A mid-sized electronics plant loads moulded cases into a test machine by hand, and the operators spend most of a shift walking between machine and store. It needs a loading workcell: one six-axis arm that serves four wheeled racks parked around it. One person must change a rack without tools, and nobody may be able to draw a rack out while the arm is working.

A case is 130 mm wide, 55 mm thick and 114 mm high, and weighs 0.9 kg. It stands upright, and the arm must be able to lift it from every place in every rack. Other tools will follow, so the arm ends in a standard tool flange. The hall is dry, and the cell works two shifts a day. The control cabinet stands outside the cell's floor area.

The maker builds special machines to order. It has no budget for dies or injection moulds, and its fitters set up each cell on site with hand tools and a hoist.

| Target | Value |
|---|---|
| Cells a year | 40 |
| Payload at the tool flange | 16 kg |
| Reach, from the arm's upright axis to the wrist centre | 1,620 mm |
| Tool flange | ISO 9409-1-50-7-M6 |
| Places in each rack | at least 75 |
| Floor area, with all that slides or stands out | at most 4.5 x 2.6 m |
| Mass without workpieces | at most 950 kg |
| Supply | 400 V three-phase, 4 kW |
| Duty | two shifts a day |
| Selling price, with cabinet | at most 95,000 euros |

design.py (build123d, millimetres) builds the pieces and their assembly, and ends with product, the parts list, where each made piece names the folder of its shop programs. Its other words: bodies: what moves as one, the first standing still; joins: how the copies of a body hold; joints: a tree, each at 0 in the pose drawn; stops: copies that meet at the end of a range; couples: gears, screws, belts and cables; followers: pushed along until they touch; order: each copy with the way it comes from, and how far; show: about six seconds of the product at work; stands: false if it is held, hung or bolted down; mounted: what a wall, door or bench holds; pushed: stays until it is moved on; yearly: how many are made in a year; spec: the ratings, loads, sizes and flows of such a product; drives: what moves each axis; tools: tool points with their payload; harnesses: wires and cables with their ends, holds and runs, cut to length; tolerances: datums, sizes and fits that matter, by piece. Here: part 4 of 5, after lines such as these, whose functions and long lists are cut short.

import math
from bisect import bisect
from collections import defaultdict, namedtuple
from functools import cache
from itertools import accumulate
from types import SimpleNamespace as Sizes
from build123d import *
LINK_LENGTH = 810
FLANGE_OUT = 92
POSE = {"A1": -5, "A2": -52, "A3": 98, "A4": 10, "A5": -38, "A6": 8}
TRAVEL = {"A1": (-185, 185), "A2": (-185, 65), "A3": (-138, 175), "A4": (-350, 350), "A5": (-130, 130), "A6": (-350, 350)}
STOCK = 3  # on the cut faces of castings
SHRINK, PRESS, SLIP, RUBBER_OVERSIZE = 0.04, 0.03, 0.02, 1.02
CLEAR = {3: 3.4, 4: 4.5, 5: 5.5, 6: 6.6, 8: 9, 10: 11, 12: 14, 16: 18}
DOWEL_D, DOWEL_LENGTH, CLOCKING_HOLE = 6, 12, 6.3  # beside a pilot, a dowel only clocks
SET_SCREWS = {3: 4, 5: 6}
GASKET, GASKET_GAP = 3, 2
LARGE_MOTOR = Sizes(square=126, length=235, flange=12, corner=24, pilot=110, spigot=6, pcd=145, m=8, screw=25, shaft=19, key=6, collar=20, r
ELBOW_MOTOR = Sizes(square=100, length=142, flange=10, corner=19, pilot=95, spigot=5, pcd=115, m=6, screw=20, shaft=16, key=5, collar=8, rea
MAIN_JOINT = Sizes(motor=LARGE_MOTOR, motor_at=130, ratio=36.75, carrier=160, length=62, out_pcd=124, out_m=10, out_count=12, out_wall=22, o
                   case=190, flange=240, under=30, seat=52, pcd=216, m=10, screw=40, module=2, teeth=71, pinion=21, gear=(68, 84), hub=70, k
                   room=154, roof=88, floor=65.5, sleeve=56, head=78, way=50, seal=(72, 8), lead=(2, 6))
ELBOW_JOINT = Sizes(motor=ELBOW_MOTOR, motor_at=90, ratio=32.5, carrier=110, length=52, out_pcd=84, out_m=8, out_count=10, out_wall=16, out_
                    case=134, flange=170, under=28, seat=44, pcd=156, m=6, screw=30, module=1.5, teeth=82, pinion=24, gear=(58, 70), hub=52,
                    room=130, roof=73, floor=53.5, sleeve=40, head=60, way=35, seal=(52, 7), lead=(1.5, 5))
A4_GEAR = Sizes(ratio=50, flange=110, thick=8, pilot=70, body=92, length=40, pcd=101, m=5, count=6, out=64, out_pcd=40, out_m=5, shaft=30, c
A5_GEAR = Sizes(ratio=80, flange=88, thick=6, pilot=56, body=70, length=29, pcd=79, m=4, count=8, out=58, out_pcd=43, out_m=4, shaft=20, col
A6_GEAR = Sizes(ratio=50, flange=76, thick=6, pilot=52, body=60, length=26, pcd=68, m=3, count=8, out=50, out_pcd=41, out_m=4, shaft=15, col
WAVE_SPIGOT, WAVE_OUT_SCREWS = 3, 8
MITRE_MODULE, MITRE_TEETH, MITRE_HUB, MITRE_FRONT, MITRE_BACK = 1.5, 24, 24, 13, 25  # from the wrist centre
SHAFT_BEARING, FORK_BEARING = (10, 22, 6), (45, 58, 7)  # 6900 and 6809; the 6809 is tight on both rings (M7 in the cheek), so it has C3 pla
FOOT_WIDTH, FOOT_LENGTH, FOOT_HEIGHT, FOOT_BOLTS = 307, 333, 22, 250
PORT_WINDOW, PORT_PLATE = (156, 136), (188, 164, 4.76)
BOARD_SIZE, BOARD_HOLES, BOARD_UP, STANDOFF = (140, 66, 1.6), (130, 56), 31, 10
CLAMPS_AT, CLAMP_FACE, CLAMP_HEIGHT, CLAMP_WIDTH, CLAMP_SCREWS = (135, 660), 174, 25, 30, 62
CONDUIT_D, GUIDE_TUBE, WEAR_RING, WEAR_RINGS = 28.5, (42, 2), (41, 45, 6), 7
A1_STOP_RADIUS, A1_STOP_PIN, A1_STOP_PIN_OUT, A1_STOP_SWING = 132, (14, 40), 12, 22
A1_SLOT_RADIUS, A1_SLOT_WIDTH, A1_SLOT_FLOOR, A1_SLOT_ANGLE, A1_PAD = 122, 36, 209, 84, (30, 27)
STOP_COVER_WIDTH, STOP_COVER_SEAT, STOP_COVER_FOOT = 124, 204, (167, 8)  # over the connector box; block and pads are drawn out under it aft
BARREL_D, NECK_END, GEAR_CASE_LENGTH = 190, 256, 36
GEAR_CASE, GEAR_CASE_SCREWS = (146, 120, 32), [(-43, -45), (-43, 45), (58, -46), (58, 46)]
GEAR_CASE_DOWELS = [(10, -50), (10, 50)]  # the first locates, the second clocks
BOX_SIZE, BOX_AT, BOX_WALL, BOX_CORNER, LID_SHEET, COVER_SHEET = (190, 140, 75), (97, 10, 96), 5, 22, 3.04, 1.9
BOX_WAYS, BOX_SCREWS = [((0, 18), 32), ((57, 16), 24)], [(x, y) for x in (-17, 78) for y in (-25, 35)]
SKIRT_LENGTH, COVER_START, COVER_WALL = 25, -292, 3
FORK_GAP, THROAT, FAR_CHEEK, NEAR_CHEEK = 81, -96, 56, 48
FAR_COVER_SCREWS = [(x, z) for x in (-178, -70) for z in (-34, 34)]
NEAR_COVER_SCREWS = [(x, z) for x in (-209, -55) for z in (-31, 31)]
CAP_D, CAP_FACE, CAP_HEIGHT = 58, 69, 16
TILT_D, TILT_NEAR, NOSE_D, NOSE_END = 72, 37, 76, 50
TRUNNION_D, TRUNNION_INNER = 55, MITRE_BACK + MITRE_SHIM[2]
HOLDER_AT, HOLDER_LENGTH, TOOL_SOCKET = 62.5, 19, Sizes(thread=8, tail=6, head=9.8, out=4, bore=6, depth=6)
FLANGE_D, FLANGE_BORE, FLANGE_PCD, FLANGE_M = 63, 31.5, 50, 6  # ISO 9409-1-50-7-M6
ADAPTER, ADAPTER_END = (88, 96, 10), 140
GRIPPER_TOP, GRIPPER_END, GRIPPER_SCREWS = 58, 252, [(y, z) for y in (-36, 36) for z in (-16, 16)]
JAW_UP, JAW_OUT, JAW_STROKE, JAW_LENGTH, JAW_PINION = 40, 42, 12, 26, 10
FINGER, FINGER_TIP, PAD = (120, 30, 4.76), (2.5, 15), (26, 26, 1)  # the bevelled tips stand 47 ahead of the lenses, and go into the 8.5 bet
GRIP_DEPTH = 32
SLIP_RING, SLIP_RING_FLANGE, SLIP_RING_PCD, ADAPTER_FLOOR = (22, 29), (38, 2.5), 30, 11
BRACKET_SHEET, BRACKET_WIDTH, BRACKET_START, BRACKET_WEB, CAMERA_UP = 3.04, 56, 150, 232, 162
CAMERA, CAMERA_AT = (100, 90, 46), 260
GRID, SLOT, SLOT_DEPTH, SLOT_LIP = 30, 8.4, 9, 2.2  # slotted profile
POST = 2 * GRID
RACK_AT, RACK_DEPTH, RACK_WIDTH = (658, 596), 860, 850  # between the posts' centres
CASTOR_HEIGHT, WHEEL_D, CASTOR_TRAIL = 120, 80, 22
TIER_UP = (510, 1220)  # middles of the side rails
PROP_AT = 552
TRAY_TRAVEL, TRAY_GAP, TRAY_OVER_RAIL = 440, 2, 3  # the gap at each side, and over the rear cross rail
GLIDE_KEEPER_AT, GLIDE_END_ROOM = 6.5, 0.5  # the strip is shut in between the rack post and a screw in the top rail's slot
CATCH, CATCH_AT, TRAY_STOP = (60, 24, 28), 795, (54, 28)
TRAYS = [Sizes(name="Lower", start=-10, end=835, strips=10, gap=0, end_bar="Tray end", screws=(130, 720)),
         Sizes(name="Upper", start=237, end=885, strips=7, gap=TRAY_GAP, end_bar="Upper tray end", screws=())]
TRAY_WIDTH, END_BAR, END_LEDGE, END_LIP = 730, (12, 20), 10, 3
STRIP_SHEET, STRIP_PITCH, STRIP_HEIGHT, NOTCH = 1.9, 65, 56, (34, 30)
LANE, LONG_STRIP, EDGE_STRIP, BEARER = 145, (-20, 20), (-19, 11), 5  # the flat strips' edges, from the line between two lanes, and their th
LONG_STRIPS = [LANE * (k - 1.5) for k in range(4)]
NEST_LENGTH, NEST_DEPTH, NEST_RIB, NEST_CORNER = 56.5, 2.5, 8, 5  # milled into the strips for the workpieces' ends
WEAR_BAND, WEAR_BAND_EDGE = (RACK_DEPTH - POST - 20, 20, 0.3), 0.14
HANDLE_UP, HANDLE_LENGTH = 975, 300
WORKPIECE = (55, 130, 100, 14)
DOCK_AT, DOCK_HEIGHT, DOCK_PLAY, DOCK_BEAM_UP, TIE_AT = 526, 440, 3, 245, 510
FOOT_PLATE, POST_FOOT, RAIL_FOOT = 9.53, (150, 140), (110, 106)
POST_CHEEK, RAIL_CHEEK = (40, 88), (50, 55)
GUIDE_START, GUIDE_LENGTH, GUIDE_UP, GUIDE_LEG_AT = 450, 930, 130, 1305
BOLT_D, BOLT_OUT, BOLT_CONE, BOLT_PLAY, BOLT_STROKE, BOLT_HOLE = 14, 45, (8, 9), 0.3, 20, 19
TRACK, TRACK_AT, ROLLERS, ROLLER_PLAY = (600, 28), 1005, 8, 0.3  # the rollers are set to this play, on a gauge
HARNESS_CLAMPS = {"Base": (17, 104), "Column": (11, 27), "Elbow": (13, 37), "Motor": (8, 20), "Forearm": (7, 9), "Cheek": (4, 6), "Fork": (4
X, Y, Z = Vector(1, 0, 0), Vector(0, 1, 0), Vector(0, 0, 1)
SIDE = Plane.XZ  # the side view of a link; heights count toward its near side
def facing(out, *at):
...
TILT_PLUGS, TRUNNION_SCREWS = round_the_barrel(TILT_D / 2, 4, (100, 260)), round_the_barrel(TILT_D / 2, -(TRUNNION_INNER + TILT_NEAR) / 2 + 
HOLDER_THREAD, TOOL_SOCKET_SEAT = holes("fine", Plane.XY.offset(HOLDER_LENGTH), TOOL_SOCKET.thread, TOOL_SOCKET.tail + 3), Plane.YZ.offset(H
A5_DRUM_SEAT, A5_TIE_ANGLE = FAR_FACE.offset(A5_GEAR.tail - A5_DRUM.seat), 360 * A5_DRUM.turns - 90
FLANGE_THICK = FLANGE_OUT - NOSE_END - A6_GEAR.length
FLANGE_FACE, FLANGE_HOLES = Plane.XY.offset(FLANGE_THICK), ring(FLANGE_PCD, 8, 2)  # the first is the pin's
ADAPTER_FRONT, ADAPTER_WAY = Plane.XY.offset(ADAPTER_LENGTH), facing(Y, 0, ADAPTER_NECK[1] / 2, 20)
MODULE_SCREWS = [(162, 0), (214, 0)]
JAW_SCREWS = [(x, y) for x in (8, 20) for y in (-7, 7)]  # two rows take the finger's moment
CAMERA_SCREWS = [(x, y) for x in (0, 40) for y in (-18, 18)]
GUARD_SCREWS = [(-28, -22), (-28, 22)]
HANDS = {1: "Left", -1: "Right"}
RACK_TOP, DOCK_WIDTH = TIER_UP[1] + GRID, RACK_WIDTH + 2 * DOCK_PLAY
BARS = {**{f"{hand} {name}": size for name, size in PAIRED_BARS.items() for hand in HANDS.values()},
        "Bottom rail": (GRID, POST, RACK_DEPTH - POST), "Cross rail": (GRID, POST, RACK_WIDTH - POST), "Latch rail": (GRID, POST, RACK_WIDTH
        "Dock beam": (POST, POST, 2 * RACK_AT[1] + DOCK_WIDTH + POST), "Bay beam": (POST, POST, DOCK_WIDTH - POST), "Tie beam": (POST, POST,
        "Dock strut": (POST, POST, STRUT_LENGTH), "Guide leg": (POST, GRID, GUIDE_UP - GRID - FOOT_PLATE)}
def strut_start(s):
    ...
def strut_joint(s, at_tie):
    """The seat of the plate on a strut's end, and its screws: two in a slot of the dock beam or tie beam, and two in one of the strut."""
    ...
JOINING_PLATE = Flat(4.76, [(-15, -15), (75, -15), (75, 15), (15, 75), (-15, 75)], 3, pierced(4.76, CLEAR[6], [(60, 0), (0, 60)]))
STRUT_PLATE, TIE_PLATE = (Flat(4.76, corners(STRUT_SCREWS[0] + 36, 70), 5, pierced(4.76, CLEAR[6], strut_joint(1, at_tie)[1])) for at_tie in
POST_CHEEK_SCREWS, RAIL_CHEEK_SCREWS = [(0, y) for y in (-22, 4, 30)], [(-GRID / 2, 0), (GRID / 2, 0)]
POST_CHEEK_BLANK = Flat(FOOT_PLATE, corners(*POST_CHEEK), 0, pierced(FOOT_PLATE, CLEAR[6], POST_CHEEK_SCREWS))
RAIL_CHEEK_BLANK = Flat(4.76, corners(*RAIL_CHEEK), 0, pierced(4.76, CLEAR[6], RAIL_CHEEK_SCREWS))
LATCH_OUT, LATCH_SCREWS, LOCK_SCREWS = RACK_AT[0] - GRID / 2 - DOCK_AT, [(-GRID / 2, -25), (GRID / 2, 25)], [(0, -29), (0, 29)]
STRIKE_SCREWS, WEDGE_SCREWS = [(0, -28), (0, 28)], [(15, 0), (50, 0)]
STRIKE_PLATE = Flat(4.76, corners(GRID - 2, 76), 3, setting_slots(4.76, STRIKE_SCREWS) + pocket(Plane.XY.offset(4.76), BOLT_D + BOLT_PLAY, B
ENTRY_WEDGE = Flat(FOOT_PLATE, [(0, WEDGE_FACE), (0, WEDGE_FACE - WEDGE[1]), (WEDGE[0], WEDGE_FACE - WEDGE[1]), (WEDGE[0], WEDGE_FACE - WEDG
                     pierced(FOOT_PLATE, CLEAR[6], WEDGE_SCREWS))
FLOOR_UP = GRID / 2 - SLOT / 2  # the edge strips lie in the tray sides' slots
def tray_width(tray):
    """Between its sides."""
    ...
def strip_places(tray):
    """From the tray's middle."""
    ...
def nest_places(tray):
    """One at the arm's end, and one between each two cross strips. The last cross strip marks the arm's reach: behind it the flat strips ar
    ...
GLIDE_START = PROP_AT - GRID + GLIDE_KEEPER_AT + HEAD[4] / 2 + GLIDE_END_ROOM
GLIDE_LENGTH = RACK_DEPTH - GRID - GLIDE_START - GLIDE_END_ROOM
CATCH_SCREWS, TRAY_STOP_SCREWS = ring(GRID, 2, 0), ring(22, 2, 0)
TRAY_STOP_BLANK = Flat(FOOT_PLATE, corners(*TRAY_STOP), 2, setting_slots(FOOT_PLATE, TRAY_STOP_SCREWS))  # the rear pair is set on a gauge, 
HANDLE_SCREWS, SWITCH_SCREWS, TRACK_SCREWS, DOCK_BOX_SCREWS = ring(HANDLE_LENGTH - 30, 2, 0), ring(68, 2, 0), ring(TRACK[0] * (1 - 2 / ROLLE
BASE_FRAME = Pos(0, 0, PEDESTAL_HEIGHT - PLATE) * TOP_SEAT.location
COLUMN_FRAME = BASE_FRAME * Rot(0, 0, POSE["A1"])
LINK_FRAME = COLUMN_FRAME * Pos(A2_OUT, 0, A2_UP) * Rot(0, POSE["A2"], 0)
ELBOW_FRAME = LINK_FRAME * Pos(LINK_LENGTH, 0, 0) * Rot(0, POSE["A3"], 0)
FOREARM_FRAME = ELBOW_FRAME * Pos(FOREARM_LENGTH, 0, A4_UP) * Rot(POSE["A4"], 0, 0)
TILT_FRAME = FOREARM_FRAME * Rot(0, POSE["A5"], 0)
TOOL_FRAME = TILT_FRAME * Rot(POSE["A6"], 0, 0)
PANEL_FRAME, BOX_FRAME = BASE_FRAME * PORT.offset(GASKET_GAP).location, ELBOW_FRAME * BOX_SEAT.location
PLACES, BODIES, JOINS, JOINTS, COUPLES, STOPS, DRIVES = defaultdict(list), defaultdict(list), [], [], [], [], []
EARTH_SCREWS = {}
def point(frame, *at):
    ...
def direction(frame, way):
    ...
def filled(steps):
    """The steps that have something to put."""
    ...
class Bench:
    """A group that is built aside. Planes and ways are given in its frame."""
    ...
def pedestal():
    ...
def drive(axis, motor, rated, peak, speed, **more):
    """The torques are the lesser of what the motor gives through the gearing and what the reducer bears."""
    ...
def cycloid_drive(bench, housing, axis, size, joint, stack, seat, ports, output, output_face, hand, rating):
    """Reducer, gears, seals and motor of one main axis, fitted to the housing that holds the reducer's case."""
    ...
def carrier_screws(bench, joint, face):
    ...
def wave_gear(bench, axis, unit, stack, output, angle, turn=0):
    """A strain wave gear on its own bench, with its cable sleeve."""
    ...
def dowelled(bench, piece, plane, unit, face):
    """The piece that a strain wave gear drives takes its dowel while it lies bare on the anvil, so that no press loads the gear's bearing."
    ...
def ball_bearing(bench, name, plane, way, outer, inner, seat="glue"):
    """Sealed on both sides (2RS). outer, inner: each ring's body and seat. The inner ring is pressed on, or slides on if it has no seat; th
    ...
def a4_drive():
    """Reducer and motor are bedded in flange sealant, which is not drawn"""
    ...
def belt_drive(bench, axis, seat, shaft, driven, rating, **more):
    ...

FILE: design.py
def wrist(bench):
    fork = Bench("dowelled forearm", FOREARM_FRAME, "forearm")
    forearm = dowelled(fork, "Forearm", Plane.XY, A4_GEAR, FOREARM_BACK.offset(-SKIRT_LENGTH))
    bench.on(FOREARM_FRAME, "forearm").take(fork, X, 150)
    bench.bolt_ring(A4_GEAR.out_m, 20, facing(X, FOREARM_SEAT + FOREARM_FLANGE, 0, 0), ring(A4_GEAR.out_pcd, WAVE_OUT_SCREWS), 400)
    bench.put("Throat plug", facing(X, THROAT - 1, 0, 0), travel=200, press=forearm)
    bench.put("Forearm harness clamp", FOREARM_STUD, [Z * 35, Y * 150])
    bench.put("Cheek harness clamp", CHEEK_STUD)
    bench.put("Fork harness clamp", FORK_STUD)
    barrel = Bench("dowelled tilt housing", TILT_FRAME, "hand")
    tilt = dowelled(barrel, "Tilt housing", Plane.XY, A5_GEAR, TILT_SEAT)
    bench.on(TILT_FRAME, "hand").take(barrel, X, 150)
    gear, _ = wave_gear(bench.on(FOREARM_FRAME, "forearm"), "A5", A5_GEAR, A5_STACK, "hand", -POSE["A5"])
    bench.take(gear, Y)
    bench.screws(A5_GEAR.m, 14, FAR_FACE, ring(A5_GEAR.pcd, A5_GEAR.count))
    a5_pulley = bench.hub("A5 pulley", A5_STACK.offset(-A5_GEAR.reach), Y, "A5 input", pulley_thread(A5_GEAR.shaft))
    bench.on(TILT_FRAME, "hand").bolt_ring(A5_GEAR.out_m, 12, flipped(TILT_SEAT.offset(-TILT_WALL)), ring(A5_GEAR.out_pcd, WAVE_OUT_SCREWS), low=True)  # the mitre gear runs over these heads
    lead = Bench("wire tube", TILT_FRAME, "hand")
    tube = lead.put("Wire tube", glue=tilt)
    holder = lead.put("Socket holder", Plane.YZ.offset(HOLDER_AT), glue=tube)
    lead.put("Tool socket", TOOL_SOCKET_SEAT)  # in thread lock
    bench.take(lead, [Y * -12, X * 150])

    turn = 180 / MITRE_TEETH
    gear, _ = wave_gear(bench, "A6", A6_GEAR, A6_STACK, "tool", POSE["A6"], turn)
    driven = gear.hub("Driven mitre gear", clocked(Plane.YZ, turn), -X, "A6 input", mitre_thread(A6_GEAR.shaft))
    bench.take(gear, X)
    bench.screws(A6_GEAR.m, 12, A6_STACK.offset(A6_GEAR.thick), ring(A6_GEAR.pcd, A6_GEAR.count))

    # The wire tube floats in its hole until the flange's bearing has centred it. Only then is it bonded, through the trunnion's bore.
    nose, flange = Bench("flange", TOOL_FRAME, "tool"), Plane.YZ.offset(FLANGE_OUT - FLANGE_THICK)
    ball_bearing(nose, "Flange bearing", flange, -X, ("tool", dowelled(nose, "Tool flange", flange, A6_GEAR, flipped(flange))), ("hand", []))
    nose.put("Dowel", shifted(flange, *FLANGE_HOLES[0], FLANGE_THICK - DOWEL_LENGTH / 2), press="Tool flange-1")
    bench.on(TOOL_FRAME, "tool").take(nose, X)
    bench.screws(A6_GEAR.out_m, 16, flange.offset(8), ring(A6_GEAR.out_pcd, WAVE_OUT_SCREWS))

    # The mitre shaft stands on the anvil. Each bearing is pressed on by its inner ring, and the trunnion slides on between the two, so that no press loads the balls.
    cartridge = Bench("trunnion", TILT_FRAME, "hand")
    shaft = cartridge.put("Mitre shaft", SIDE, body="mitre shaft")
    ball_bearing(cartridge, "Shaft bearing", SIDE.offset(NEAR_CHEEK - SHAFT_BEARING[2]), Y, ("hand", "Trunnion-1"), ("mitre shaft", shaft))
    trunnion = cartridge.put("Trunnion", SIDE, Y)
    ball_bearing(cartridge, "Shaft bearing", SIDE.offset(TRUNNION_INNER), Y, ("hand", trunnion), ("mitre shaft", shaft))
    cartridge.joint("mitre shaft", "mitre shaft", SIDE)
    cartridge.on(TILT_FRAME, "mitre shaft").put("Mitre shim", SIDE.offset(MITRE_BACK), Y)
    cartridge.fit([cartridge.place("Shaft key", Plane(SIDE.location * cut.plane.offset(-cut.depth).location)) for cut in MITRE_SHAFT_CUTS], X, 40)
    driver = cartridge.hub("Driving mitre gear", SIDE, Y, "mitre shaft", mitre_thread(SHAFT_BEARING[0]))
    bench.on(TILT_FRAME, "hand").take(cartridge, [Y * -5, Y * -195])
    bench.steps[-1] |= {"lead": -240, "at": point(TILT_FRAME, 0, 0, 0)}  # it turns a little as the spiral teeth go into mesh
    for screw, plug in zip(TRUNNION_SCREWS, TILT_PLUGS):
        bench.put("Trunnion set screw", screw.offset((TRUNNION_D - SLIP - TILT_D) / 2 + SET_SCREWS[5]), travel=30)  # in thread lock
        bench.put("Grease plug", plug, travel=30)
    COUPLES.append({"follows": "mitre shaft", "drive": "A6 input", "ratio": -1, "between": [driver, driven]})
    ball_bearing(bench, "Fork bearing", SIDE.offset(NEAR_CHEEK - FORK_BEARING[2]), -Y, ("forearm", forearm), ("hand", trunnion), "press")
    a6_pulley = bench.hub("A6 pulley", SIDE.offset(A6_PULLEY_AT), -Y, "mitre shaft", pulley_thread(SHAFT_BEARING[0]))

    bench.on(FOREARM_FRAME, "forearm")
    belt_drive(bench, "A5", A5_MOTOR, "A5 input", a5_pulley, (44, 96, 430))
    belt_drive(bench, "A6", A6_MOTOR, "mitre shaft", a6_pulley, (21, 44, 630), **{"with": "A5"})
    bench.on(TILT_FRAME, "hand").put("A5 cable drum", clocked(A5_DRUM_SEAT, A5_TIE_ANGLE), glue="A5 cable sleeve-1")


def tool(bench):
    flange = Plane.YZ.offset(FLANGE_OUT)
    adapter = bench.on(TOOL_FRAME, "tool").put("Tool adapter", flange)
    bench.put("Tool grommet", Plane(flange.location * ADAPTER_WAY.location), press=adapter)
    floor = flange.offset(ADAPTER_FLOOR)
    bench.screws(FLANGE_M, 20, floor, FLANGE_HOLES[1::2])
    bench.fit([bench.place("Slip ring", floor), bench.place("Slip ring rotor", clocked(floor, -POSE["A6"]), "hand")], X)
    bench.screws(3, 8, floor.offset(SLIP_RING_FLANGE[1]), ring(SLIP_RING_PCD, 2, 0))
    hand = Bench("gripper", TOOL_FRAME, "tool")
    seats = {f"{HANDS[s].lower()} jaw": Plane((GRIPPER_END, s * JAW_OUT, JAW_UP), X, Z * s) for s in HANDS}
    axle = facing(X, GRIPPER_END, 0, JAW_UP)
    gripper, shaft, *jaws = hand.fit([hand.place("Gripper"), hand.place("Gripper pinion", axle, "gripper pinion"), *[hand.place("Gripper jaw", seat, name) for name, seat in seats.items()]], X)
    hand.joint("gripper pinion", "gripper pinion", axle)
    drive("left jaw", [gripper, shaft], 300, 400, 60)
    COUPLES.append({"follows": "gripper pinion", "drive": "left jaw", "ratio": math.degrees(2 / JAW_PINION), "between": [shaft, jaws[0]], "unit": True})
    COUPLES.append({"follows": "right jaw", "drive": "gripper pinion", "ratio": math.radians(JAW_PINION / 2), "between": [jaws[1], shaft], "unit": True})
    for name, seat in seats.items():
        face = Plane(seat.location * SIDE.location)
        hand.on(TOOL_FRAME, "tool").joint(name, name, face, "slide", range=[0, JAW_STROKE])
        finger = hand.on(TOOL_FRAME, name).put("Finger", face, X)
        hand.screws(4, 16, flipped(face.offset(-11.5)), JAW_SCREWS)
        hand.put("Finger pad", shifted(face, FINGER[0] - PAD[0] / 2 - 2, 0, FINGER[2]), X, glue=finger)
    top = Plane.XY.offset(GRIPPER_TOP)
    eye = Bench("camera", TOOL_FRAME, "tool")
    eye.put("Camera bracket", top)
    shelf = facing(Z, CAMERA_AT, 0, CAMERA_UP)
    eye.put("Camera", shelf)
    eye.screws(4, 12, flipped(shelf.offset(-BRACKET_SHEET)), CAMERA_SCREWS)
    hand.on(TOOL_FRAME, "tool").take(eye, Z)
    hand.put("Tool module", top.offset(BRACKET_SHEET), -X)
    hand.screws(5, 20, top.offset(BRACKET_SHEET + 7), MODULE_SCREWS, 60)
    hand.put("Camera guard", shelf.offset(CAMERA[2]))
    hand.screws(4, 10, shelf.offset(CAMERA[2] + COVER_SHEET), GUARD_SCREWS)
    bench.take(hand, X)
    bench.screws(5, 20, Plane.YZ.offset(ADAPTER_END + 8), GRIPPER_SCREWS, 260)


def earth_point(bench, name, seat, travel=150):
    bench.put("Earth lock washer", seat, travel=travel)
    EARTH_SCREWS[name] = bench.put("Earth screw", seat.offset(EARTH_WASHER[2] + EARTH_LUG), travel=travel)


def connector_panel():
    bench = Bench("connector panel", PANEL_FRAME, "frame")
    plate, inside = bench.put("Connector plate"), flipped(Plane.XY)
    posts = [(x, -y) for x, y in BOARD_POSTS]
    bench.several("Standoff", flipped(PLATE_FACE), posts, Z, press=plate)
    board = inside.offset(STANDOFF - PORT_PLATE[2])
    bench.put("Resolver board", shifted(board, 0, -BOARD_UP))
    bench.screws(3, 8, board.offset(BOARD_SIZE[2]), posts)
    bench.put("Motor socket", shifted(PLATE_FACE, *MOTOR_SOCKET_AT))
    bench.screws(4, 10, PLATE_FACE.offset(4), SOCKET_SCREWS)
    bench.several("Round socket", PLATE_FACE, ROUND_SOCKETS)
    bench.several("Socket nut", inside, [(x, -y) for x, y in ROUND_SOCKETS])
    earth_point(bench, "panel", facing(-Z, *EARTH_AT, 0))
    return bench


def covers(bench):
    bench.on(BASE_FRAME, "frame").put("Port gasket", PORT)
    bench.several("Spacer M5", PORT, PORT_SCREWS)
    bench.take(connector_panel(), -X)
    bench.screws(5, 16, PORT.offset(GASKET_GAP + PORT_PLATE[2]), PORT_SCREWS)
    bench.put("Earth bolt washer", EARTH_BOLT)
    bench.put("Earth bolt", EARTH_BOLT.offset(EARTH_BOLT_WASHER[2]))
    bench.on(LINK_FRAME, "link").put("Hub cover", HUB_COVER_SEAT)
    bench.screws(4, 12, HUB_COVER_SEAT.offset(COVER_SHEET), HUB_COVER_SCREWS)
    for seal, cover, seat, thickness, length, screws in (("Hatch gasket", "Elbow hatch", HATCH_SEAT, COVER_SHEET, 10, HATCH_SCREWS),
                                                         ("Box gasket", "Box lid", BOX_SEAT.offset(TRAY_HEIGHT), LID_SHEET, 12, LID_SCREWS)):
        bench.on(ELBOW_FRAME, "elbow").put(seal, seat)
        bench.several("Spacer M4", seat, screws)
        bench.put(cover, seat.offset(GASKET_GAP))
        bench.screws(4, length, seat.offset(GASKET_GAP + thickness), screws)
    bench.on(FOREARM_FRAME, "forearm")
    for piece, face, screws in (("Far cover", FAR_FACE, FAR_COVER_SCREWS), ("Near cover", NEAR_FACE, NEAR_COVER_SCREWS)):
        cover = bench.put(piece, way=face.z_dir)  # on a bead of flange sealant, which is not drawn
        bench.screws(4, 12, face.offset(COVER_LAND), screws)
    bench.several("Insert", SIDE.offset(CAP_FACE), CAP_SCREWS, press=cover)  # knurled, and melted in
    bench.put("Wrist cap", SIDE.offset(CAP_FACE))
    bench.screws(3, 12, SIDE.offset(CAP_FACE + 8), CAP_SCREWS)


def fitted_base():
    """The base with the trailing stop of A1."""
    bench = Bench("base", BASE_FRAME, "frame")
    casting = bench.put("Base")
    bench.fit([bench.place("Hole plug", cut.plane.offset(-STOCK), press=casting) for cut in BASE_CLAMPING], Z)
    pads = bench.fit([bench.place("A1 stop pad", seat, glue=casting) for seat in (flipped(A1_SLOT.offset(A1_PAD[1])), A1_SLOT)], Z)  # a dab under the round end only
    block = bench.put("A1 stop block", shifted(A1_SLOT, A1_BLOCK_AT), body="A1 stop")  # its face and two corners slide in the slot, in grease
    bench.put("A1 stop cover", way=-X)
    bench.screws(5, 16, Plane.XY.offset(STOP_COVER_SEAT + STOP_COVER_FOOT[1]), STOP_COVER_SCREWS)
    bench.joint("A1 stop", "A1 stop", A1_SLOT, range=[-A1_STOP_SWING, A1_STOP_SWING])
    STOPS.extend({"joint": "A1 stop", "at": s * A1_STOP_SWING, "between": [block, pad]} for s, pad in zip((-1, 1), pads))
    return bench


def arm():
    bench = Bench("arm", COLUMN_FRAME, "column")
    column = bench.put("Column")
    bench.put("Column harness clamp", COLUMN_STUD, travel=300)
    bench.put("A1 stop pin", A1_STOP_SEAT.offset(A1_STOP_PIN_OUT - A1_STOP_PIN[1]), press=column)
    bench.put("A1 cable seal", A1_OUTPUT.offset(MAIN_JOINT.roof + MAIN_JOINT.seal[1] + 3), -Z, press=column)
    cycloid_drive(bench, column, "A1", "Main", MAIN_JOINT, A1_STACK, A1_MOTOR, A1_PORTS, "frame", BASE_FRAME * A1_OUTPUT.location, 1, (980, 2450, 200))
    cycloid_drive(bench, column, "A2", "Main", MAIN_JOINT, A2_STACK, A2_MOTOR, A2_PORTS, "link", LINK_FRAME * A2_OUTPUT.location, -1, (1000, 2450, 175))
    for seat in A2_BUFFERS:
        bench.put("A2 buffer", seat, travel=300)
    gland = Bench("gland", COLUMN_FRAME, "column")
    gland.put("Gland plate", GLAND_SEAT)
    gland.put("Conduit gland", GLAND_SEAT.offset(GLAND_PLATE.thickness))
    gland.put("Gland nut", flipped(GLAND_SEAT))
    bench.take(gland, -Y)
    bench.screws(5, 12, GLAND_SEAT.offset(GLAND_PLATE.thickness), GLAND_SCREWS)
    bench.on(BASE_FRAME, "frame").take(fitted_base(), -Z)
    carrier_screws(bench, MAIN_JOINT, A1_OUTPUT)
    bench.put("Base harness clamp", BASE_STUD, travel=260)
    earth_point(bench, "base", BASE_EARTH, 260)
    bench.on(LINK_FRAME, "link").put("Link", way=-Y, travel=200)
    carrier_screws(bench, MAIN_JOINT, A2_OUTPUT)
    bench.put("A3 buffer", LINK_BUFFER)

    elbow = Bench("elbow", ELBOW_FRAME, "elbow")
    housing = elbow.put("Elbow housing")
    cycloid_drive(elbow, housing, "A3", "Elbow", ELBOW_JOINT, A3_STACK, A3_MOTOR, A3_PORTS, "link", LINK_FRAME * A3_OUTPUT.location, 1, (410, 1000, 190))
    elbow.put("A3 buffer", ELBOW_BUFFER)
    elbow.put("Elbow harness clamp", ELBOW_STUD)
    elbow.put("Motor harness clamp", MOTOR_STUD)
    elbow.put("Cable gland", A3_GLAND_SEAT)
    elbow.several("Dowel", NECK_FACE.offset(-DOWEL_LENGTH / 2), GEAR_CASE_DOWELS, press=housing)
    elbow.take(a4_drive(), X)
    elbow.screws(8, 30, NECK_FACE.offset(GEAR_CASE_LENGTH - 19), GEAR_CASE_SCREWS)
    elbow.on(BOX_FRAME, "elbow").put("Box tray")
    elbow.screws(5, 14, Plane.XY.offset(BOX_WALL), BOX_SCREWS)
    earth_point(elbow, "box", BOX_EARTH)
    elbow.put("Plug bracket", PLUG_SEAT)
    elbow.screws(4, 6, PLUG_SEAT.offset(PLUG_SHEET), PLUG_SCREWS)
    elbow.put("Box grommet", facing(Z, *BOX_WAYS[1][0], 0), press=housing)
    elbow.put("User socket", BOX_SOCKET)
    elbow.put("Socket nut", flipped(BOX_SOCKET.offset(-BOX_WALL)), travel=40)
    bench.take(elbow, Y)
    carrier_screws(bench, ELBOW_JOINT, A3_OUTPUT)
    bench.put("Link grommet", A3_RECESS, press="Link-1")
    earth_point(bench, "link", LINK_EARTH)

    guide = Bench("cable guide", LINK_FRAME, "link")
    start = facing(X, (sum(CLAMPS_AT) - GUIDE_TUBE_LENGTH) / 2, -CLAMP_FACE - CLAMP_HEIGHT, 0)
    tube = guide.put("Guide tube", start)
    guide.several("Wear ring", start, [(0, 0, GUIDE_TUBE_LENGTH * (k + 1) / (WEAR_RINGS + 1) - WEAR_RING[2] / 2) for k in range(WEAR_RINGS)], travel=500, press=tube)
    for seat, way in zip(CLAMP_SEATS, (-X, X)):
        guide.put("Conduit clamp", seat, way)
    bench.take(guide, -Y)
    for seat in CLAMP_SEATS:
        bench.screws(6, 16, seat.offset(7), CLAMP_HOLES)
    wrist(bench)
    tool(bench)
    covers(bench)
    return bench


def tray(rack, sizes, level, body):
    """Two slotted sides and two grooved ends carry the grid. Its upright cross strips are tack-welded to the flat strips, on which the workpieces stand."""
    bench, low, width = Bench(f"{rack.name} {sizes.name.lower()} tray", rack.frame, body), level - GRID, tray_width(sizes)

    def side(s):
        return bench.put(f"{HANDS[s]} {sizes.name.lower()} tray side", facing(X, sizes.start, s * (width + GRID) / 2, low + GRID / 2), Y * s)
    sides, spots = {1: side(1)}, (sizes.start + END_BAR[0] / 2, sizes.end - END_BAR[0] / 2)
    bench.fit([bench.place(sizes.end_bar, Plane((x, -s * width / 2, low + GRID / 2), X * s, Y * s)) for x, s in zip(spots, (1, -1))], -Y)
    grid, middle = Bench(f"{bench.name} grid", rack.frame, body), facing(Z, sum(spots) / 2, 0, low + FLOOR_UP)
    bearers = [grid.place(f"{sizes.name} long strip", shifted(middle, 0, y)) for y in LONG_STRIPS]
    bearers += [grid.place(f"{sizes.name} edge strip", shifted(clocked(middle, turn), 0, LONG_STRIPS[-1] + LANE)) for turn in (0, 180)]
    grid.fit(bearers, Z)
    grid.fit([grid.place("Cross strip", facing(X, middle.origin + (x - STRIP_SHEET / 2, 0, BEARER)), weld=bearers) for x in strip_places(sizes)], Z)
    bench.take(grid, -Y, 800)
    sides[-1] = side(-1)
    for s, bar in sides.items():
        face, at = facing(Y * s, 0, s * (width / 2 + GRID), low + GRID / 2), [(x, 0) for x in spots]
        bench.drill(bar, holes("drill", face, CLEAR[4], GRID - 5, at))
        bench.screws(4, 35, face.offset(-SLOT_DEPTH), at)
    return bench, sides

def tray_stops(bench, bar, s):
    """On one side of the upper tray: the stop that lies at the catch when the tray is forward, and the one that meets it when the tray is back."""
    stops, reach = [], (CATCH[0] + TRAY_STOP[0]) / 2
    for x in (CATCH_AT + reach, CATCH_AT - reach - TRAY_TRAVEL):
        face = facing(Z, x, s * (tray_width(TRAYS[1]) + GRID) / 2, TIER_UP[1])
        stops.append(bench.put("Tray stop", face))
        bench.fasten([bar, bar], face, TRAY_STOP_SCREWS, TRAY_STOP_BLANK.thickness)
    return stops


def tray_guide(bench, rail, s):
    """The glide strip goes into the top rail's lower slot from its open end, and the catch onto the upper slot."""
    y, z = s * (RACK_WIDTH / 2 - GRID), TIER_UP[1]
    bench.put("Glide strip", Plane((GLIDE_START, y, z - GRID / 2), Z * s, X), -X, GLIDE_LENGTH + GRID)
    keeper = facing(Y * -s, PROP_AT - GRID + GLIDE_KEEPER_AT, y, z - GRID / 2)
    bench.drill(rail, holes("tap", keeper, 4, 23))
    bench.screws(4, 10, keeper.offset(-SLOT_DEPTH))
    face = facing(Y * -s, CATCH_AT, y, z + GRID / 2)
    catch = bench.put("Tray catch", face)
    bench.fasten([rail, rail], face, CATCH_SCREWS)
    return catch


def rack_side(rack, s):
    bench, hand = Bench(f"{rack.name} {HANDS[s].lower()} side", rack.frame, rack.body), HANDS[s]
    y, slot, (low, high), bottom = s * RACK_WIDTH / 2, s * (RACK_WIDTH + GRID) / 2, TIER_UP, CASTOR_HEIGHT + GRID
    post = bench.put(f"{hand} rack post", facing(Z, RACK_DEPTH, y, CASTOR_HEIGHT))
    rails = bench.fit([bench.place("Bottom rail", facing(X, GRID, slot, bottom)), bench.place(f"{hand} tier rail", facing(X, GRID, y, low)),
                       bench.place(f"{hand} top rail", facing(X, PROP_AT - GRID, y, high))], -X)
    short = bench.put(f"{hand} short post", facing(Z, 0, y, CASTOR_HEIGHT), -X)
    prop = bench.put(f"{hand} tier prop", facing(Z, PROP_AT, slot, low + GRID), Y * s)
    for rail, z in ((rails[0], bottom - GRID), *zip(rails, (bottom, low, high))):
        bench.bolt(post, rail, facing(X, RACK_DEPTH + GRID, slot, z + GRID / 2))
        if z < high:
            bench.bolt(short, rail, facing(-X, -GRID, slot, z + GRID / 2))
    bench.put("Wear band", facing(Y * s, RACK_DEPTH / 2, y + s * GRID, bottom + GRID - WEAR_BAND[1] / 2 - 2), glue=rails[0])
    for rail, z, up in ((rails[1], low, 1), (rails[2], high, -1)):
        bench.bolt(rail, prop, facing(Z * -up, PROP_AT + up * GRID / 2, slot, z - up * GRID))
        along, across = (X * -up, Z * up)[::s]
        face = Plane((PROP_AT - up * GRID / 2, y + s * GRID, z + up * GRID / 2), along, along.cross(across))
        bench.put("Joining plate", face)
        bench.fasten([rail, prop][::s], face, [(60, 0), (0, 60)], JOINING_PLATE.thickness)
    bench.bracket((GRID, slot, low - GRID), X, -Z, rails[1], short)
    bench.bracket((RACK_DEPTH - GRID, slot, low - GRID), -X, -Z, rails[1], post)
    bench.bracket((GRID, slot, bottom + GRID), X, Z, rails[0], short)
    catch = tray_guide(bench, rails[2], s)
    for bar, face in ((post, facing(Z, RACK_DEPTH, y, RACK_TOP)), (short, facing(Z, 0, y, low + GRID)), (rails[2], facing(-X, PROP_AT - GRID, y, high))):
        bench.cap(bar, face)
    for piece, bar, face, screws in (("Handle", post, Plane((RACK_DEPTH + GRID, slot - s * GRID, HANDLE_UP), Z, X), HANDLE_SCREWS),
                                     ("Switch target", short, Plane((-GRID, slot, SWITCH_UP), Z, -X), SWITCH_SCREWS)):
        bench.put(piece, face)
        bench.fasten([bar, bar], face, screws)
    for bar, x, kind in ((short, 0, "Castor"), (post, RACK_DEPTH, "Braked castor")):
        bench.drill(bar, holes("tap", facing(-Z, x, y, CASTOR_HEIGHT), 12, 26))
        swivel, name = facing(Z, x, y, 0), f"{rack.name} {hand} {kind}".lower()
        bench.fit([bench.place(f"{kind} stem", swivel), bench.place(f"{kind} fork", swivel, name), bench.place(f"{kind} wheel", swivel, name)], -Z)
        bench.joint(name, name, swivel.offset(CASTOR_HEIGHT - 16))
    return bench, Sizes(post=post, short=short, rails=rails[1:], catch=catch)


def rack(name, frame):
    bench = Bench(name, frame, name)
    (left, left_bars), (right, right_bars) = rack_side(bench, 1), rack_side(bench, -1)
    bench.take(left, Y)
    spots = [(-GRID / 2, CASTOR_HEIGHT + GRID), *[(RACK_DEPTH + GRID / 2, z) for z in (CASTOR_HEIGHT + GRID, TIER_UP[0], TIER_UP[1] - POST - TRAY_OVER_RAIL)]]
    rails = bench.fit([bench.place("Cross rail" if x > 0 else "Latch rail", facing(Y, x, GRID - RACK_WIDTH / 2, z)) for x, z in spots], -Y)
    strike = facing(Z, -GRID / 2, 0, CASTOR_HEIGHT + POST)
    bench.drill(rails[0], holes("drill", strike, BOLT_HOLE, 24))  # for the lock bolt
    bench.plate("Strike plate", STRIKE_PLATE, rails[:1] * 2, strike, STRIKE_SCREWS)
    drawer = f"{name} upper tray"
    trays = [tray(bench, *tier) for tier in zip(TRAYS, TIER_UP, (name, drawer))]
    upper, upper_sides = trays[1]
    stops = {s: tray_stops(upper, bar, s) for s, bar in upper_sides.items()}
    for group, _ in trays:
        bench.take(group, -Y, 900)
    bench.take(right, -Y)
    for s, bars in ((1, left_bars), (-1, right_bars)):
        outside = s * (RACK_WIDTH / 2 + GRID)
        for rail, (x, z) in zip(rails, spots):
            for up in (-GRID / 2, GRID / 2):
                bench.bolt(bars.post if x > 0 else bars.short, rail, facing(Y * s, x, outside, z + up))
        for (_, sides), rail, sizes, z in zip(trays, bars.rails, TRAYS, TIER_UP):
            for x in sizes.screws:
                bench.bolt(rail, sides[s], facing(Y * s, x, outside, z - GRID / 2))
        bench.bracket((RACK_DEPTH + GRID / 2, outside - s * POST, TIER_UP[0] - GRID), Y * -s, -Z, rails[2], bars.post)
    bench.joint(drawer, drawer, facing(X, GLIDE_START + GLIDE_LENGTH / 2, 0, TIER_UP[1] - GRID / 2), "slide", range=[0, TRAY_TRAVEL])
    STOPS.extend({"joint": drawer, "at": at, "between": [stop, left_bars.catch]} for at, stop in zip((0, TRAY_TRAVEL), stops[1]))
    return bench, left_bars.short


def bay(name, frame):
    """Two posts with a beam and the lock between them; the origin is on the floor, midway between the posts."""
    bench, posts = Bench(name, frame, "frame"), {}
    beam = bench.put("Bay beam", facing(Y, 0, GRID - DOCK_WIDTH / 2, DOCK_BEAM_UP))
    for s, hand in HANDS.items():
        y = s * DOCK_WIDTH / 2
        post = posts[s] = bench.put(f"{hand} dock post", facing(Z, 0, y, FOOT_PLATE), Y * s)
        for x in (GRID / 2, -GRID / 2):
            bench.bolt(post, beam, facing(Y * s, x, y + s * GRID, DOCK_BEAM_UP + x))
        bench.foot("Post", post, (0, y), POST_CHEEK_BLANK, Plane((-GRID, y - s * GRID / 2, FOOT_PLATE + POST_CHEEK[1] / 2), -Y, -X), POST_CHEEK_SCREWS)
        buffer = facing(X, GRID, y - s * GRID / 2, DOCK_BEAM_UP + POST)
        bench.drill(post, holes("tap", buffer, 6, 23))
        bench.put("Dock buffer", buffer)
    under = Plane.XY.offset(DOCK_BEAM_UP - GRID)
    bench.put("Latch plate", under.offset(-FOOT_PLATE), -Z)
    bench.drill(beam, holes("tap", flipped(under), 6, 23, [(x, -y) for x, y in LATCH_SCREWS]))
    bench.screws(6, 30, flipped(under.offset(-FOOT_PLATE)), [(x, -y) for x, y in LATCH_SCREWS])
    seat, lock = shifted(under, LATCH_OUT), f"{name} lock"
    parts = bench.fit([bench.place("Lock solenoid", seat), bench.place("Lock bolt", seat, lock)], Z)
    bench.screws(5, 12, seat.offset(4), LOCK_SCREWS)
    bench.joint(lock, lock, seat, "slide", range=[0, BOLT_STROKE])
    DRIVES.append({"joint": lock, "by": parts, "rated": 8, "peak": 15, "speed": 200})  # the coil lifts the bolt, and its own spring drops it
    return bench, posts


def guide(site, name, post, s):
    """A guide beam with its leg, rollers and wedges. It covers two anchors of its post, and so goes on once the dock is anchored."""
    bench, y, top = Bench(f"{name} {HANDS[s].lower()} guide", site.frame, "frame"), s * (DOCK_WIDTH / 2 + POST), GUIDE_UP + GRID
    start = facing(X, GUIDE_START - DOCK_AT, y, GUIDE_UP)
    beam = bench.put(f"{HANDS[s]} guide beam", start)
    x, outer, inner = GUIDE_LEG_AT - DOCK_AT, y + s * GRID / 2, y - s * GRID / 2
    leg = bench.put("Guide leg", facing(Z, x, outer, FOOT_PLATE), -Z)
    for along in (-GRID / 2, GRID / 2):
        bench.bolt(beam, leg, facing(Z, x + along, outer, top))
    bench.bracket((x - GRID, outer, GUIDE_UP - GRID), -X, -Z, beam, leg)
    bench.foot("Guide", leg, (x, outer), RAIL_CHEEK_BLANK, Plane((x, outer + s * GRID / 2, FOOT_PLATE + RAIL_CHEEK[1] / 2), X * -s, Y * s), RAIL_CHEEK_SCREWS)
    bench.bracket((x + GRID, outer, FOOT_PLATE), X, Z, None, leg)
    track = facing(Z, TRACK_AT - DOCK_AT, inner, top)
    bench.put("Roller track", track)
    bench.fasten([beam, beam], track, TRACK_SCREWS)
    for turn, way in ((0, 1), (180, -1)):
        bench.plate("Entry wedge", ENTRY_WEDGE, [beam, beam], shifted(clocked(track, turn), TRACK[0] / 2 + 10), WEDGE_SCREWS, over=s == way)
    for face in (flipped(start), start.offset(GUIDE_LENGTH)):
        bench.cap(beam, face)
    site.take(bench, X)
    site.bolt(beam, post, facing(Y * s, GRID / 2, y + s * GRID, GUIDE_UP + GRID / 2))


DOCK_FRAMES = {"right": Pos(DOCK_AT, 0, 0), "left": Rot(0, 0, 180) * Pos(DOCK_AT, 0, 0)}
BAYS = [(side, s) for side in DOCK_FRAMES for s in (1, -1)]
SWITCH_UP, DOCK_BOX_UP, TIE_MOUNTS = DOCK_HEIGHT - 49, DOCK_HEIGHT - 90, (-260, -80, 260)


def dock(side):
    bench = Bench(f"{side} dock", DOCK_FRAMES[side], "frame")
    beam, posts = bench.put("Dock beam", facing(Y, 0, -BARS["Dock beam"][2] / 2, DOCK_HEIGHT - GRID)), {}
    for half in (1, -1):
        middle = half * RACK_AT[1]
        bench.cap(beam, facing(Y * half, 0, half * BARS["Dock beam"][2] / 2, DOCK_HEIGHT - GRID))
        group, posts[half] = bay(f"bay {BAYS.index((side, half)) + 1}", bench.frame * Pos(0, middle))
        bench.take(group, -Z)
        for s, post in posts[half].items():
            y = middle + s * (DOCK_WIDTH + GRID) / 2
            bench.bolt(beam, post, facing(Z, -GRID / 2, y - s * GRID, DOCK_HEIGHT))
            face = Plane((GRID, y, SWITCH_UP), Z, X)
            bench.put("Rack switch", face)
            bench.fasten([beam, post], face, SWITCH_SCREWS)
        bench.fit([bench.place("Tie mount", Plane((0, middle + half * y, DOCK_HEIGHT - POST), Y, -Z), glue=beam) for y in TIE_MOUNTS], -Z, 40)
    face = Plane((-GRID, 0, DOCK_BOX_UP), Z, -X)
    bench.put("Dock box", face)
    bench.fasten([beam, beam], face, DOCK_BOX_SCREWS)
    return bench, beam, posts


LIFT, SWING = 90, 30  # the arm takes the first rack's workpiece out, and round toward the machine
GRIP_UP = sum(WORKPIECE[2:]) - GRIP_DEPTH
FIRST_NEST = Vector((TRAYS[1].start + TRAYS[1].end) / 2 + nest_places(TRAYS[1])[0], LONG_STRIPS[-1] + LANE / 2, TIER_UP[1] - GRID + FLOOR_UP + BEARER - NEST_DEPTH)
# In the upper tray's last two rows of the two outer lanes the tool leans out along the workpiece's faces, which brings the wrist 190 nearer.
FARTHEST_NEST, CORNER_LEAN = FIRST_NEST + X * (nest_places(TRAYS[1])[-1] - nest_places(TRAYS[1])[0]), 30
# The lower tray is served with the upper one pushed back, lane by lane from the front. The three middle lanes are emptied first, with the tool upright.
# In the two side lanes camera and wrist lie toward the rack's middle, and the tool leans, so that the forearm passes the props and top rails.
LAST_LOWER_NEST, SIDE_LEAN = Vector((TRAYS[0].start + TRAYS[0].end) / 2 + nest_places(TRAYS[0])[-1], FIRST_NEST.Y, FIRST_NEST.Z + TIER_UP[0] - TIER_UP[1]), 15


def docks():
    """They are bolted up where they stand"""
    bench, beams, posts, ties, top = Bench("docks", Pos(), "frame"), {}, {}, {}, DOCK_HEIGHT - GRID
    group, beams["right"], posts["right"] = dock("right")
    bench.take(group, X)
    for s in (1, -1):
        ties[s] = bench.put("Tie beam", facing(X, GRID - DOCK_AT, s * TIE_AT, top), Z)
    group, beams["left"], posts["left"] = dock("left")
    bench.take(group, -X)
    for (side, frame), turn in zip(DOCK_FRAMES.items(), (1, -1)):
        for s in (1, -1):
            for y in (GRID / 2, -GRID / 2):
                bench.on(frame, "frame").bolt(beams[side], ties[s * turn], facing(X, GRID, s * TIE_AT + y, top - GRID / 2))
    return bench, beams, posts, ties


def cell():
    bench = Bench("cell", Pos(), "frame")
    bench.take(pedestal(), Z)
    group, beams, posts, ties = docks()
    bench.take(group, Z, 900)
    # The docks are aligned here, and all four anchors of each post are drilled and set, while nothing stands over them.
    for (side, frame), turn in zip(DOCK_FRAMES.items(), (1, -1)):
        for s in (1, -1):
            strut = bench.on(frame * Pos(-DOCK_AT, 0), "frame").put("Dock strut", strut_start(s), Z)
            for piece, blank, bar in (("Strut plate", STRUT_PLATE, beams[side]), ("Tie plate", TIE_PLATE, ties[s * turn])):
                bench.plate(piece, blank, [bar, bar, strut, strut], *strut_joint(s, blank is TIE_PLATE), over=s < 0)
    for number, (side, half) in enumerate(BAYS, 1):
        for s, post in posts[side][half].items():
            guide(bench.on(DOCK_FRAMES[side] * Pos(0, half * RACK_AT[1]), "frame"), f"bay {number}", post, s)
    bench.on(Pos(), "frame").take(arm(), Z)
    for at in corners(FOOT_BOLTS, FOOT_BOLTS):
        bench.screws(16, 40, Plane.XY.offset(BASE_FRAME.position.Z + FOOT_HEIGHT - 2), [at], way=[Z * 60, X * 3 * at[0]])
    for number, (side, half) in enumerate(BAYS, 1):
        name, frame = f"rack {number}", DOCK_FRAMES[side] * Pos(RACK_AT[0] - DOCK_AT, half * RACK_AT[1])
        group, post = rack(name, frame)
        bench.on(frame, "frame").take(group, X, 1000)
        bench.steps[-1]["aside"] = {f"Lock bolt-{number}": [0, 0, BOLT_STROKE]}
        bench.joint(name, name, Plane.YZ, "slide", range=[0, 1000], comes_out=True, after={f"bay {number} lock": BOLT_STROKE})  # it rolls on the floor
        STOPS.append({"joint": name, "at": 0, "between": [post, f"Dock buffer-{2 * number - 1}"]})
        bearers = [f"Upper long strip-{len(LONG_STRIPS) * number}", f"Upper edge strip-{2 * number - 1}"]
        bench.put("Workpiece", facing(X, FIRST_NEST).offset(-WORKPIECE[0] / 2), Z, **({"body": f"{name} upper tray", "rests": bearers} if number > 1 else {"body": "workpiece"}))
    bench.on(Pos(), "rack 1 upper tray").joint("workpiece", "workpiece", Plane.XY.offset(TIER_UP[1]), "turn-slide", range={"slide": [0, LIFT], "turn": [0, SWING]}, loose=True, after={"workpiece.slide": LIFT})
    return bench


for axis, on, moves, frame, way in (("A1", "frame", "column", COLUMN_FRAME, Z), ("A2", "column", "link", LINK_FRAME, Y), ("A3", "link", "elbow", ELBOW_FRAME, Y),
                                    ("A4", "elbow", "forearm", FOREARM_FRAME * Pos(FOREARM_SEAT, 0), X), ("A5", "forearm", "hand", TILT_FRAME, Y), ("A6", "hand", "tool", TOOL_FRAME * Pos(NOSE_END, 0), X)):
    Bench(axis, frame, on).joint(axis, moves, facing(way, 0, 0, 0), range=[end - POSE[axis] for end in TRAVEL[axis]])
ORDER = filled(cell().steps)


# ---------------------------------------------------------------- Wiring
# The control cabinet stands apart, and fuses every rail. Its stop circuit takes the torque off all six servo amplifiers and drops the brakes.
#   400 V three-phase from the amplifiers, at the motor socket: A1 and A2 6 A, A3 2.8 A, A4 to A6 1 A each
#   24 V brake outputs, at the motor socket: A1 and A2 0.8 A, A3 0.5 A, A4 to A6 0.3 A each
#   24 V 0.2 A and RS-485, at the upper round socket: the resolver board, which excites and reads all six resolvers
#   24 V 1.5 A and Ethernet, at the lower round socket: tool module, gripper and camera; beside them 24 V 0.5 A and two signals for the user socket
#   24 V 2 A and the safe fieldbus, at the two sockets under each dock box: the lock solenoids and rack switches of its two bays
#   Earth: from the motor socket to the connector plate, the base, the link, each motor and the junction box; a second, 16 mm2 conductor goes on the base's M8 bolt
MOTOR_WIRES = {"A1": (16, 6, 0.8), "A2": (16, 6, 0.8), "A3": (20, 2.8, 0.5), **dict.fromkeys(["A4", "A5", "A6"], (24, 1, 0.3))}  # AWG, amps of motor and brake
ETHERNET = {"ETH_TX+": "yellow", "ETH_TX-": "orange", "ETH_RX+": "white", "ETH_RX-": "blue"}
TOOL_SUPPLY, USER_LINES = {"TOOL_24V": "red", "TOOL_0V": "blue"}, {"USER_24V": "red", "USER_0V": "blue", "USER_1": "white", "USER_2": "grey"}
RESOLVER_SCREEN, ETHERNET_SCREEN = ("GND", "screen"), ("ETH_SCREEN", "screen")


def socket(frame, copy, kind, mouth, **more):
    return {"on": copy, "by": kind, "at": point(frame, mouth.origin), "out": direction(frame, mouth.z_dir), "row": direction(frame, mouth.x_dir), **more}


def hold(frame, at, along, **how):
    return {**how, "at": point(frame, at), "along": direction(frame, along)}


def harness_clamp(frame, name, seat, way=1):
    return hold(frame, seat.offset(HARNESS_CLAMPS[name][1]).origin, seat.x_dir * way, by=f"{name} harness clamp-1")


def led(frame, *points):
    return [point(frame, *p) for p in points]


def motor_ends(axis, frame, seat, copy, motor, kinds):
    return {f"{axis} {name}": socket(frame * seat.location, copy, kind, mouth, fitted_in_place=True, keyed="numbered sleeve") for name, kind, mouth in zip(("power", "resolver"), kinds, motor_sockets(motor)[::-1])}


def box_ends(way, **more):
    """The housings on one side of the plug bracket: -1 the arm's, 1 the wrist's."""
    mouths = {name: facing(X * way, shifted(PLUG_WALL, *at).origin) for name, (_, at) in BOX_PLUGS.items()}
    return {f"box {name}": socket(BOX_FRAME * PLUG_SEAT.location, "Plug bracket-1", f"Micro-Fit 2x{columns}", mouths[name], fitted_in_place=True, mates=f"{'Wrist' if way < 0 else 'Arm'}.box {name}", **more)
            for name, (columns, _) in BOX_PLUGS.items()}


def braided(*way):
    return {"via": list(way), "cover": "braid"}


def coil(frame, radii, angles, heights):
    """Points along a coil round z, from its first radius, angle and height to its last."""
    count = round(abs(angles[1] - angles[0]) / 45)
    steps = [[a + (b - a) * k / count for a, b in (radii, angles, heights)] for k in range(count + 1)]
    return led(frame, *[(*polar(radius, angle), z) for radius, angle, z in steps])


def motor_wires(axis, source, first, target, pin=1):
    gauge, amps, brake = MOTOR_WIRES[axis]
    leads = [*[(phase, f"AWG{gauge} {colour} flex PTFE 600 V", amps) for phase, colour in zip("UVW", ("brown", "black", "grey"))], ("PE", f"AWG{gauge} green-yellow flex PTFE 600 V", 0),
             ("BRAKE+", "AWG26 red flex PTFE 600 V", brake), ("BRAKE-", "AWG26 blue flex PTFE 600 V", brake)]
    return [[net if net == "PE" else f"{axis}_{net}", f"{source}.{first + k}", f"{target}.{pin + k}", size, load] for k, (net, size, load) in enumerate(leads)]


def resolver_nets(number):
    nets = ("EXC_MAIN" if number < 4 else "EXC_WRIST", "GND", *[f"{winding}{number}_{end}" for winding in ("SIN", "COS") for end in "PN"])
    return list(zip(nets, ("red", "blue", "yellow", "green", "white", "brown")))


def wires(nets, source, first, target, pin, gauge, amps):
    return [[net, f"{source}.{first + k}", f"{target}.{pin + k}", f"AWG{gauge} {colour} flex PTFE 600 V", amps] for k, (net, colour) in enumerate(nets)]


def cable(kind, d, nets, source, first, target, pin, amps=0.05):
    return {"kind": kind, "d": d, "from": source, "to": target, "cores": [[net, str(first + k), str(pin + k), colour, amps] for k, (net, colour) in enumerate(nets)]}


def resolver_cable(number, size, d, source, first, target, pin):
    return cable(f"6x{size} screened robot cable, twisted pairs", d, [*resolver_nets(number), RESOLVER_SCREEN], source, first, target, pin)


def ethernet_pairs(size, d, source, target):
    """A cable for each pair, from pin 3 on; its screen has a pin of its own."""
    nets = list(ETHERNET.items())
    return [cable(f"2x{size} screened robot cable, twisted pair, PTFE", d, [*nets[2 * k:2 * k + 2], ETHERNET_SCREEN], source, 3 + 3 * k, target, 3 + 3 * k) for k in range(2)]


def panel_socket(copy, kind, at, depth, **more):
    return socket(PANEL_FRAME, copy, kind, facing(-Z, *at, PORT_PLATE[2] - depth), **more)


def data_harness():
    return {"name": "Resolver bus", "after": EARTH_SCREWS["panel"],
            "ends": {"socket": panel_socket("Round socket-1", "JST XH 4", ROUND_SOCKETS[0], 12), "board": {"board": "Resolver board-1", "ref": "J1"}},
            "runs": [{"via": ["socket", 85, "board"], "cover": "twisted"}],
            "wires": wires(zip(("+24V", "GND", "BUS_A", "BUS_B"), ("red", "blue", "white", "brown")), "socket", 1, "board", 1, 24, 0.2)}


def arm_harness():
    """From the base's sockets through the hollow A1 axis, in a conduit along the link, and through the hollow A3 axis to the junction box."""
    (x, y), guide = MOTOR_SOCKET_AT, -CLAMP_FACE - CLAMP_HEIGHT
    ends = {**{name: panel_socket("Motor socket-1", "Mini-Fit 2x10", (x, y + up), 14, keyed="coding key") for name, up in (("main axes", -8), ("wrist axes", 8))},
            **{f"J{k + 1}": {"board": "Resolver board-1", "ref": f"J{k + 1}", "keyed": "numbered sleeve"} for k in range(1, 7)},
            "user": panel_socket("Round socket-2", "Micro-Fit 2x6", ROUND_SOCKETS[1], 12),
            "earth": socket(PANEL_FRAME, EARTH_SCREWS["panel"], "ring M4", Plane((*EARTH_AT, -EARTH_WASHER[2]), -Z, X)),
            "base earth": socket(BASE_FRAME, EARTH_SCREWS["base"], "ring M4", Plane(BASE_EARTH.offset(EARTH_WASHER[2]).origin, -Z, X)),
            "link earth": socket(LINK_FRAME, EARTH_SCREWS["link"], "ring M4", Plane(LINK_EARTH.offset(EARTH_WASHER[2]).origin, -Y, Z)),
            "box earth": socket(BOX_FRAME, EARTH_SCREWS["box"], "ring M4", Plane(BOX_EARTH.offset(EARTH_WASHER[2]).origin, Z, X)),
            "outlet": socket(BOX_FRAME, "User socket-1", "Micro-Fit 2x2", flipped(BOX_SOCKET.offset(-12)), fitted_in_place=True),
            **motor_ends("A1", COLUMN_FRAME, A1_MOTOR, "Main motor-1", LARGE_MOTOR, ("M23", "M17")),
            **motor_ends("A2", COLUMN_FRAME, A2_MOTOR, "Main motor-2", LARGE_MOTOR, ("M23", "M17")),
            **motor_ends("A3", ELBOW_FRAME, A3_MOTOR, "Elbow motor-1", ELBOW_MOTOR, ("M17", "M12 8")), **box_ends(-1)}
    holds = {"base": harness_clamp(BASE_FRAME, "Base", BASE_STUD), "column": harness_clamp(COLUMN_FRAME, "Column", COLUMN_STUD), "elbow": harness_clamp(ELBOW_FRAME, "Elbow", ELBOW_STUD),
             "gland": hold(COLUMN_FRAME, GLAND_SEAT.offset(6).origin, -Y, by="Conduit gland-1"),
             "motor gland": hold(ELBOW_FRAME, A3_GLAND_SEAT.offset(14).origin, -Z, by="Cable gland-1"), "motor": harness_clamp(ELBOW_FRAME, "Motor", MOTOR_STUD, -1),
             **{name: hold(LINK_FRAME, (at, guide, 0), X, by=f"Conduit clamp-{k}") for k, name, at in zip((1, 2), ("lower", "upper"), CLAMPS_AT)},
             "conduit end": hold(LINK_FRAME, A3_RECESS.offset(-3).origin, Y, by="Link grommet-1")}  # these grip the conduit only, and the wires twist along all of it
    runs = [*[braided(end, 140, "base") for end in ("main axes", "wrist axes")], braided("user", 150, *led(BASE_FRAME, (-135, -62, 62)), "base"),
            ["earth", 155, "base"], *[[f"J{k + 1}", 140, "base"] for k in range(1, 7)], ["base", 145, "base earth"],
            {"via": ["base", 380, *led(COLUMN_FRAME, (-10, 0, 170), (-12, -3, 316)), "column"], "cover": "sleeve"},
            {"via": ["column", 300, *led(COLUMN_FRAME, (-60, 92, 356), (-150, 80, 356), (-176, 30, 366)), "A1 power"], "cover": "sleeve"},
            ["column", 350, *led(COLUMN_FRAME, (-60, 84, 340), (-160, 72, 340), (-178, 0, 356)), "A1 resolver"],
            {"via": ["column", 75, "A2 power"], "cover": "sleeve"}, ["column", 105, "A2 resolver"],
            {"via": ["base", 390, *led(COLUMN_FRAME, (8, 0, 170), (13, 4, 316)), "gland"], "cover": "sleeve"},
            {"via": ["gland", 405, *led(COLUMN_FRAME, (60, -180, 350), (150, -205, 450)), "lower"], "cover": "conduit 21"},
            {"via": ["lower", 526, "upper"], "cover": "conduit 21"},
            {"via": ["upper", 225, *led(LINK_FRAME, (LINK_LENGTH - 35, guide + 28, 0)), "conduit end"], "cover": "conduit 21"},
            braided("conduit end", 198, *led(ELBOW_FRAME, (0, 0, 0), (20, 42, 0)), "elbow"),
            {"via": ["conduit end", 69, *led(LINK_FRAME * A3_RECESS.location, (2, 10, -13), (*LINK_EARTH_WAY, -7), (*LINK_EARTH_WAY, 2), (14, 24, 9)), "link earth"], "dressed": True},
            ["elbow", 76, "motor gland"], {"via": ["motor gland", 135, *led(ELBOW_FRAME, (76, 34, -96)), "motor"], "cover": "shrink"},  # glue-lined, so that the gland seals on it
            {"via": ["motor", 100, "A3 power"], "cover": "sleeve"}, ["motor", 135, "A3 resolver"],
            *[braided("elbow", length, *led(ELBOW_FRAME, (102, y + 12, 24), (x, y, 92)), end) for end, length, x, y in
              (("box power", 172, 101, 20), ("box signals", 172, 99, 35), ("box tool", 187, 94, 27), ("outlet", 195, 93, 18), ("box earth", 168, 90, 28))]]
    leads = [*[["PE", source, f"{target}.1", f"AWG{gauge} green-yellow flex PTFE 600 V", 0] for source, target, gauge in
               (("main axes.19", "earth", 16), ("main axes.20", "base earth", 16), ("wrist axes.19", "box earth", 18), ("wrist axes.20", "link earth", 18))],
             *wires(TOOL_SUPPLY.items(), "user", 1, "box tool", 1, 22, 1.5), *wires(USER_LINES.items(), "user", 9, "outlet", 1, 26, 0.5)]
    cables = ethernet_pairs(0.14, 2.5, "user", "box tool")
    for k in range(3):
        leads += motor_wires(f"A{k + 1}", "main axes", 6 * k + 1, f"A{k + 1} power") + motor_wires(f"A{k + 4}", "wrist axes", 6 * k + 1, "box power", 6 * k + 1)
        for number, target, pin in ((k + 1, f"A{k + 1} resolver", 1), (k + 4, "box signals", 7 * k + 1)):
            cables.append(resolver_cable(number, 0.14, 4, f"J{number + 1}", 1, target, pin))
    return {"name": "Arm", "after": "@cable guide", "ends": ends, "holds": holds, "runs": runs, "wires": leads, "cables": cables}


def tool_line(source, target):
    return {"wires": wires(TOOL_SUPPLY.items(), source, 1, target, 1, 24, 1.5), "cables": ethernet_pairs(0.05, 1.6, source, target)}
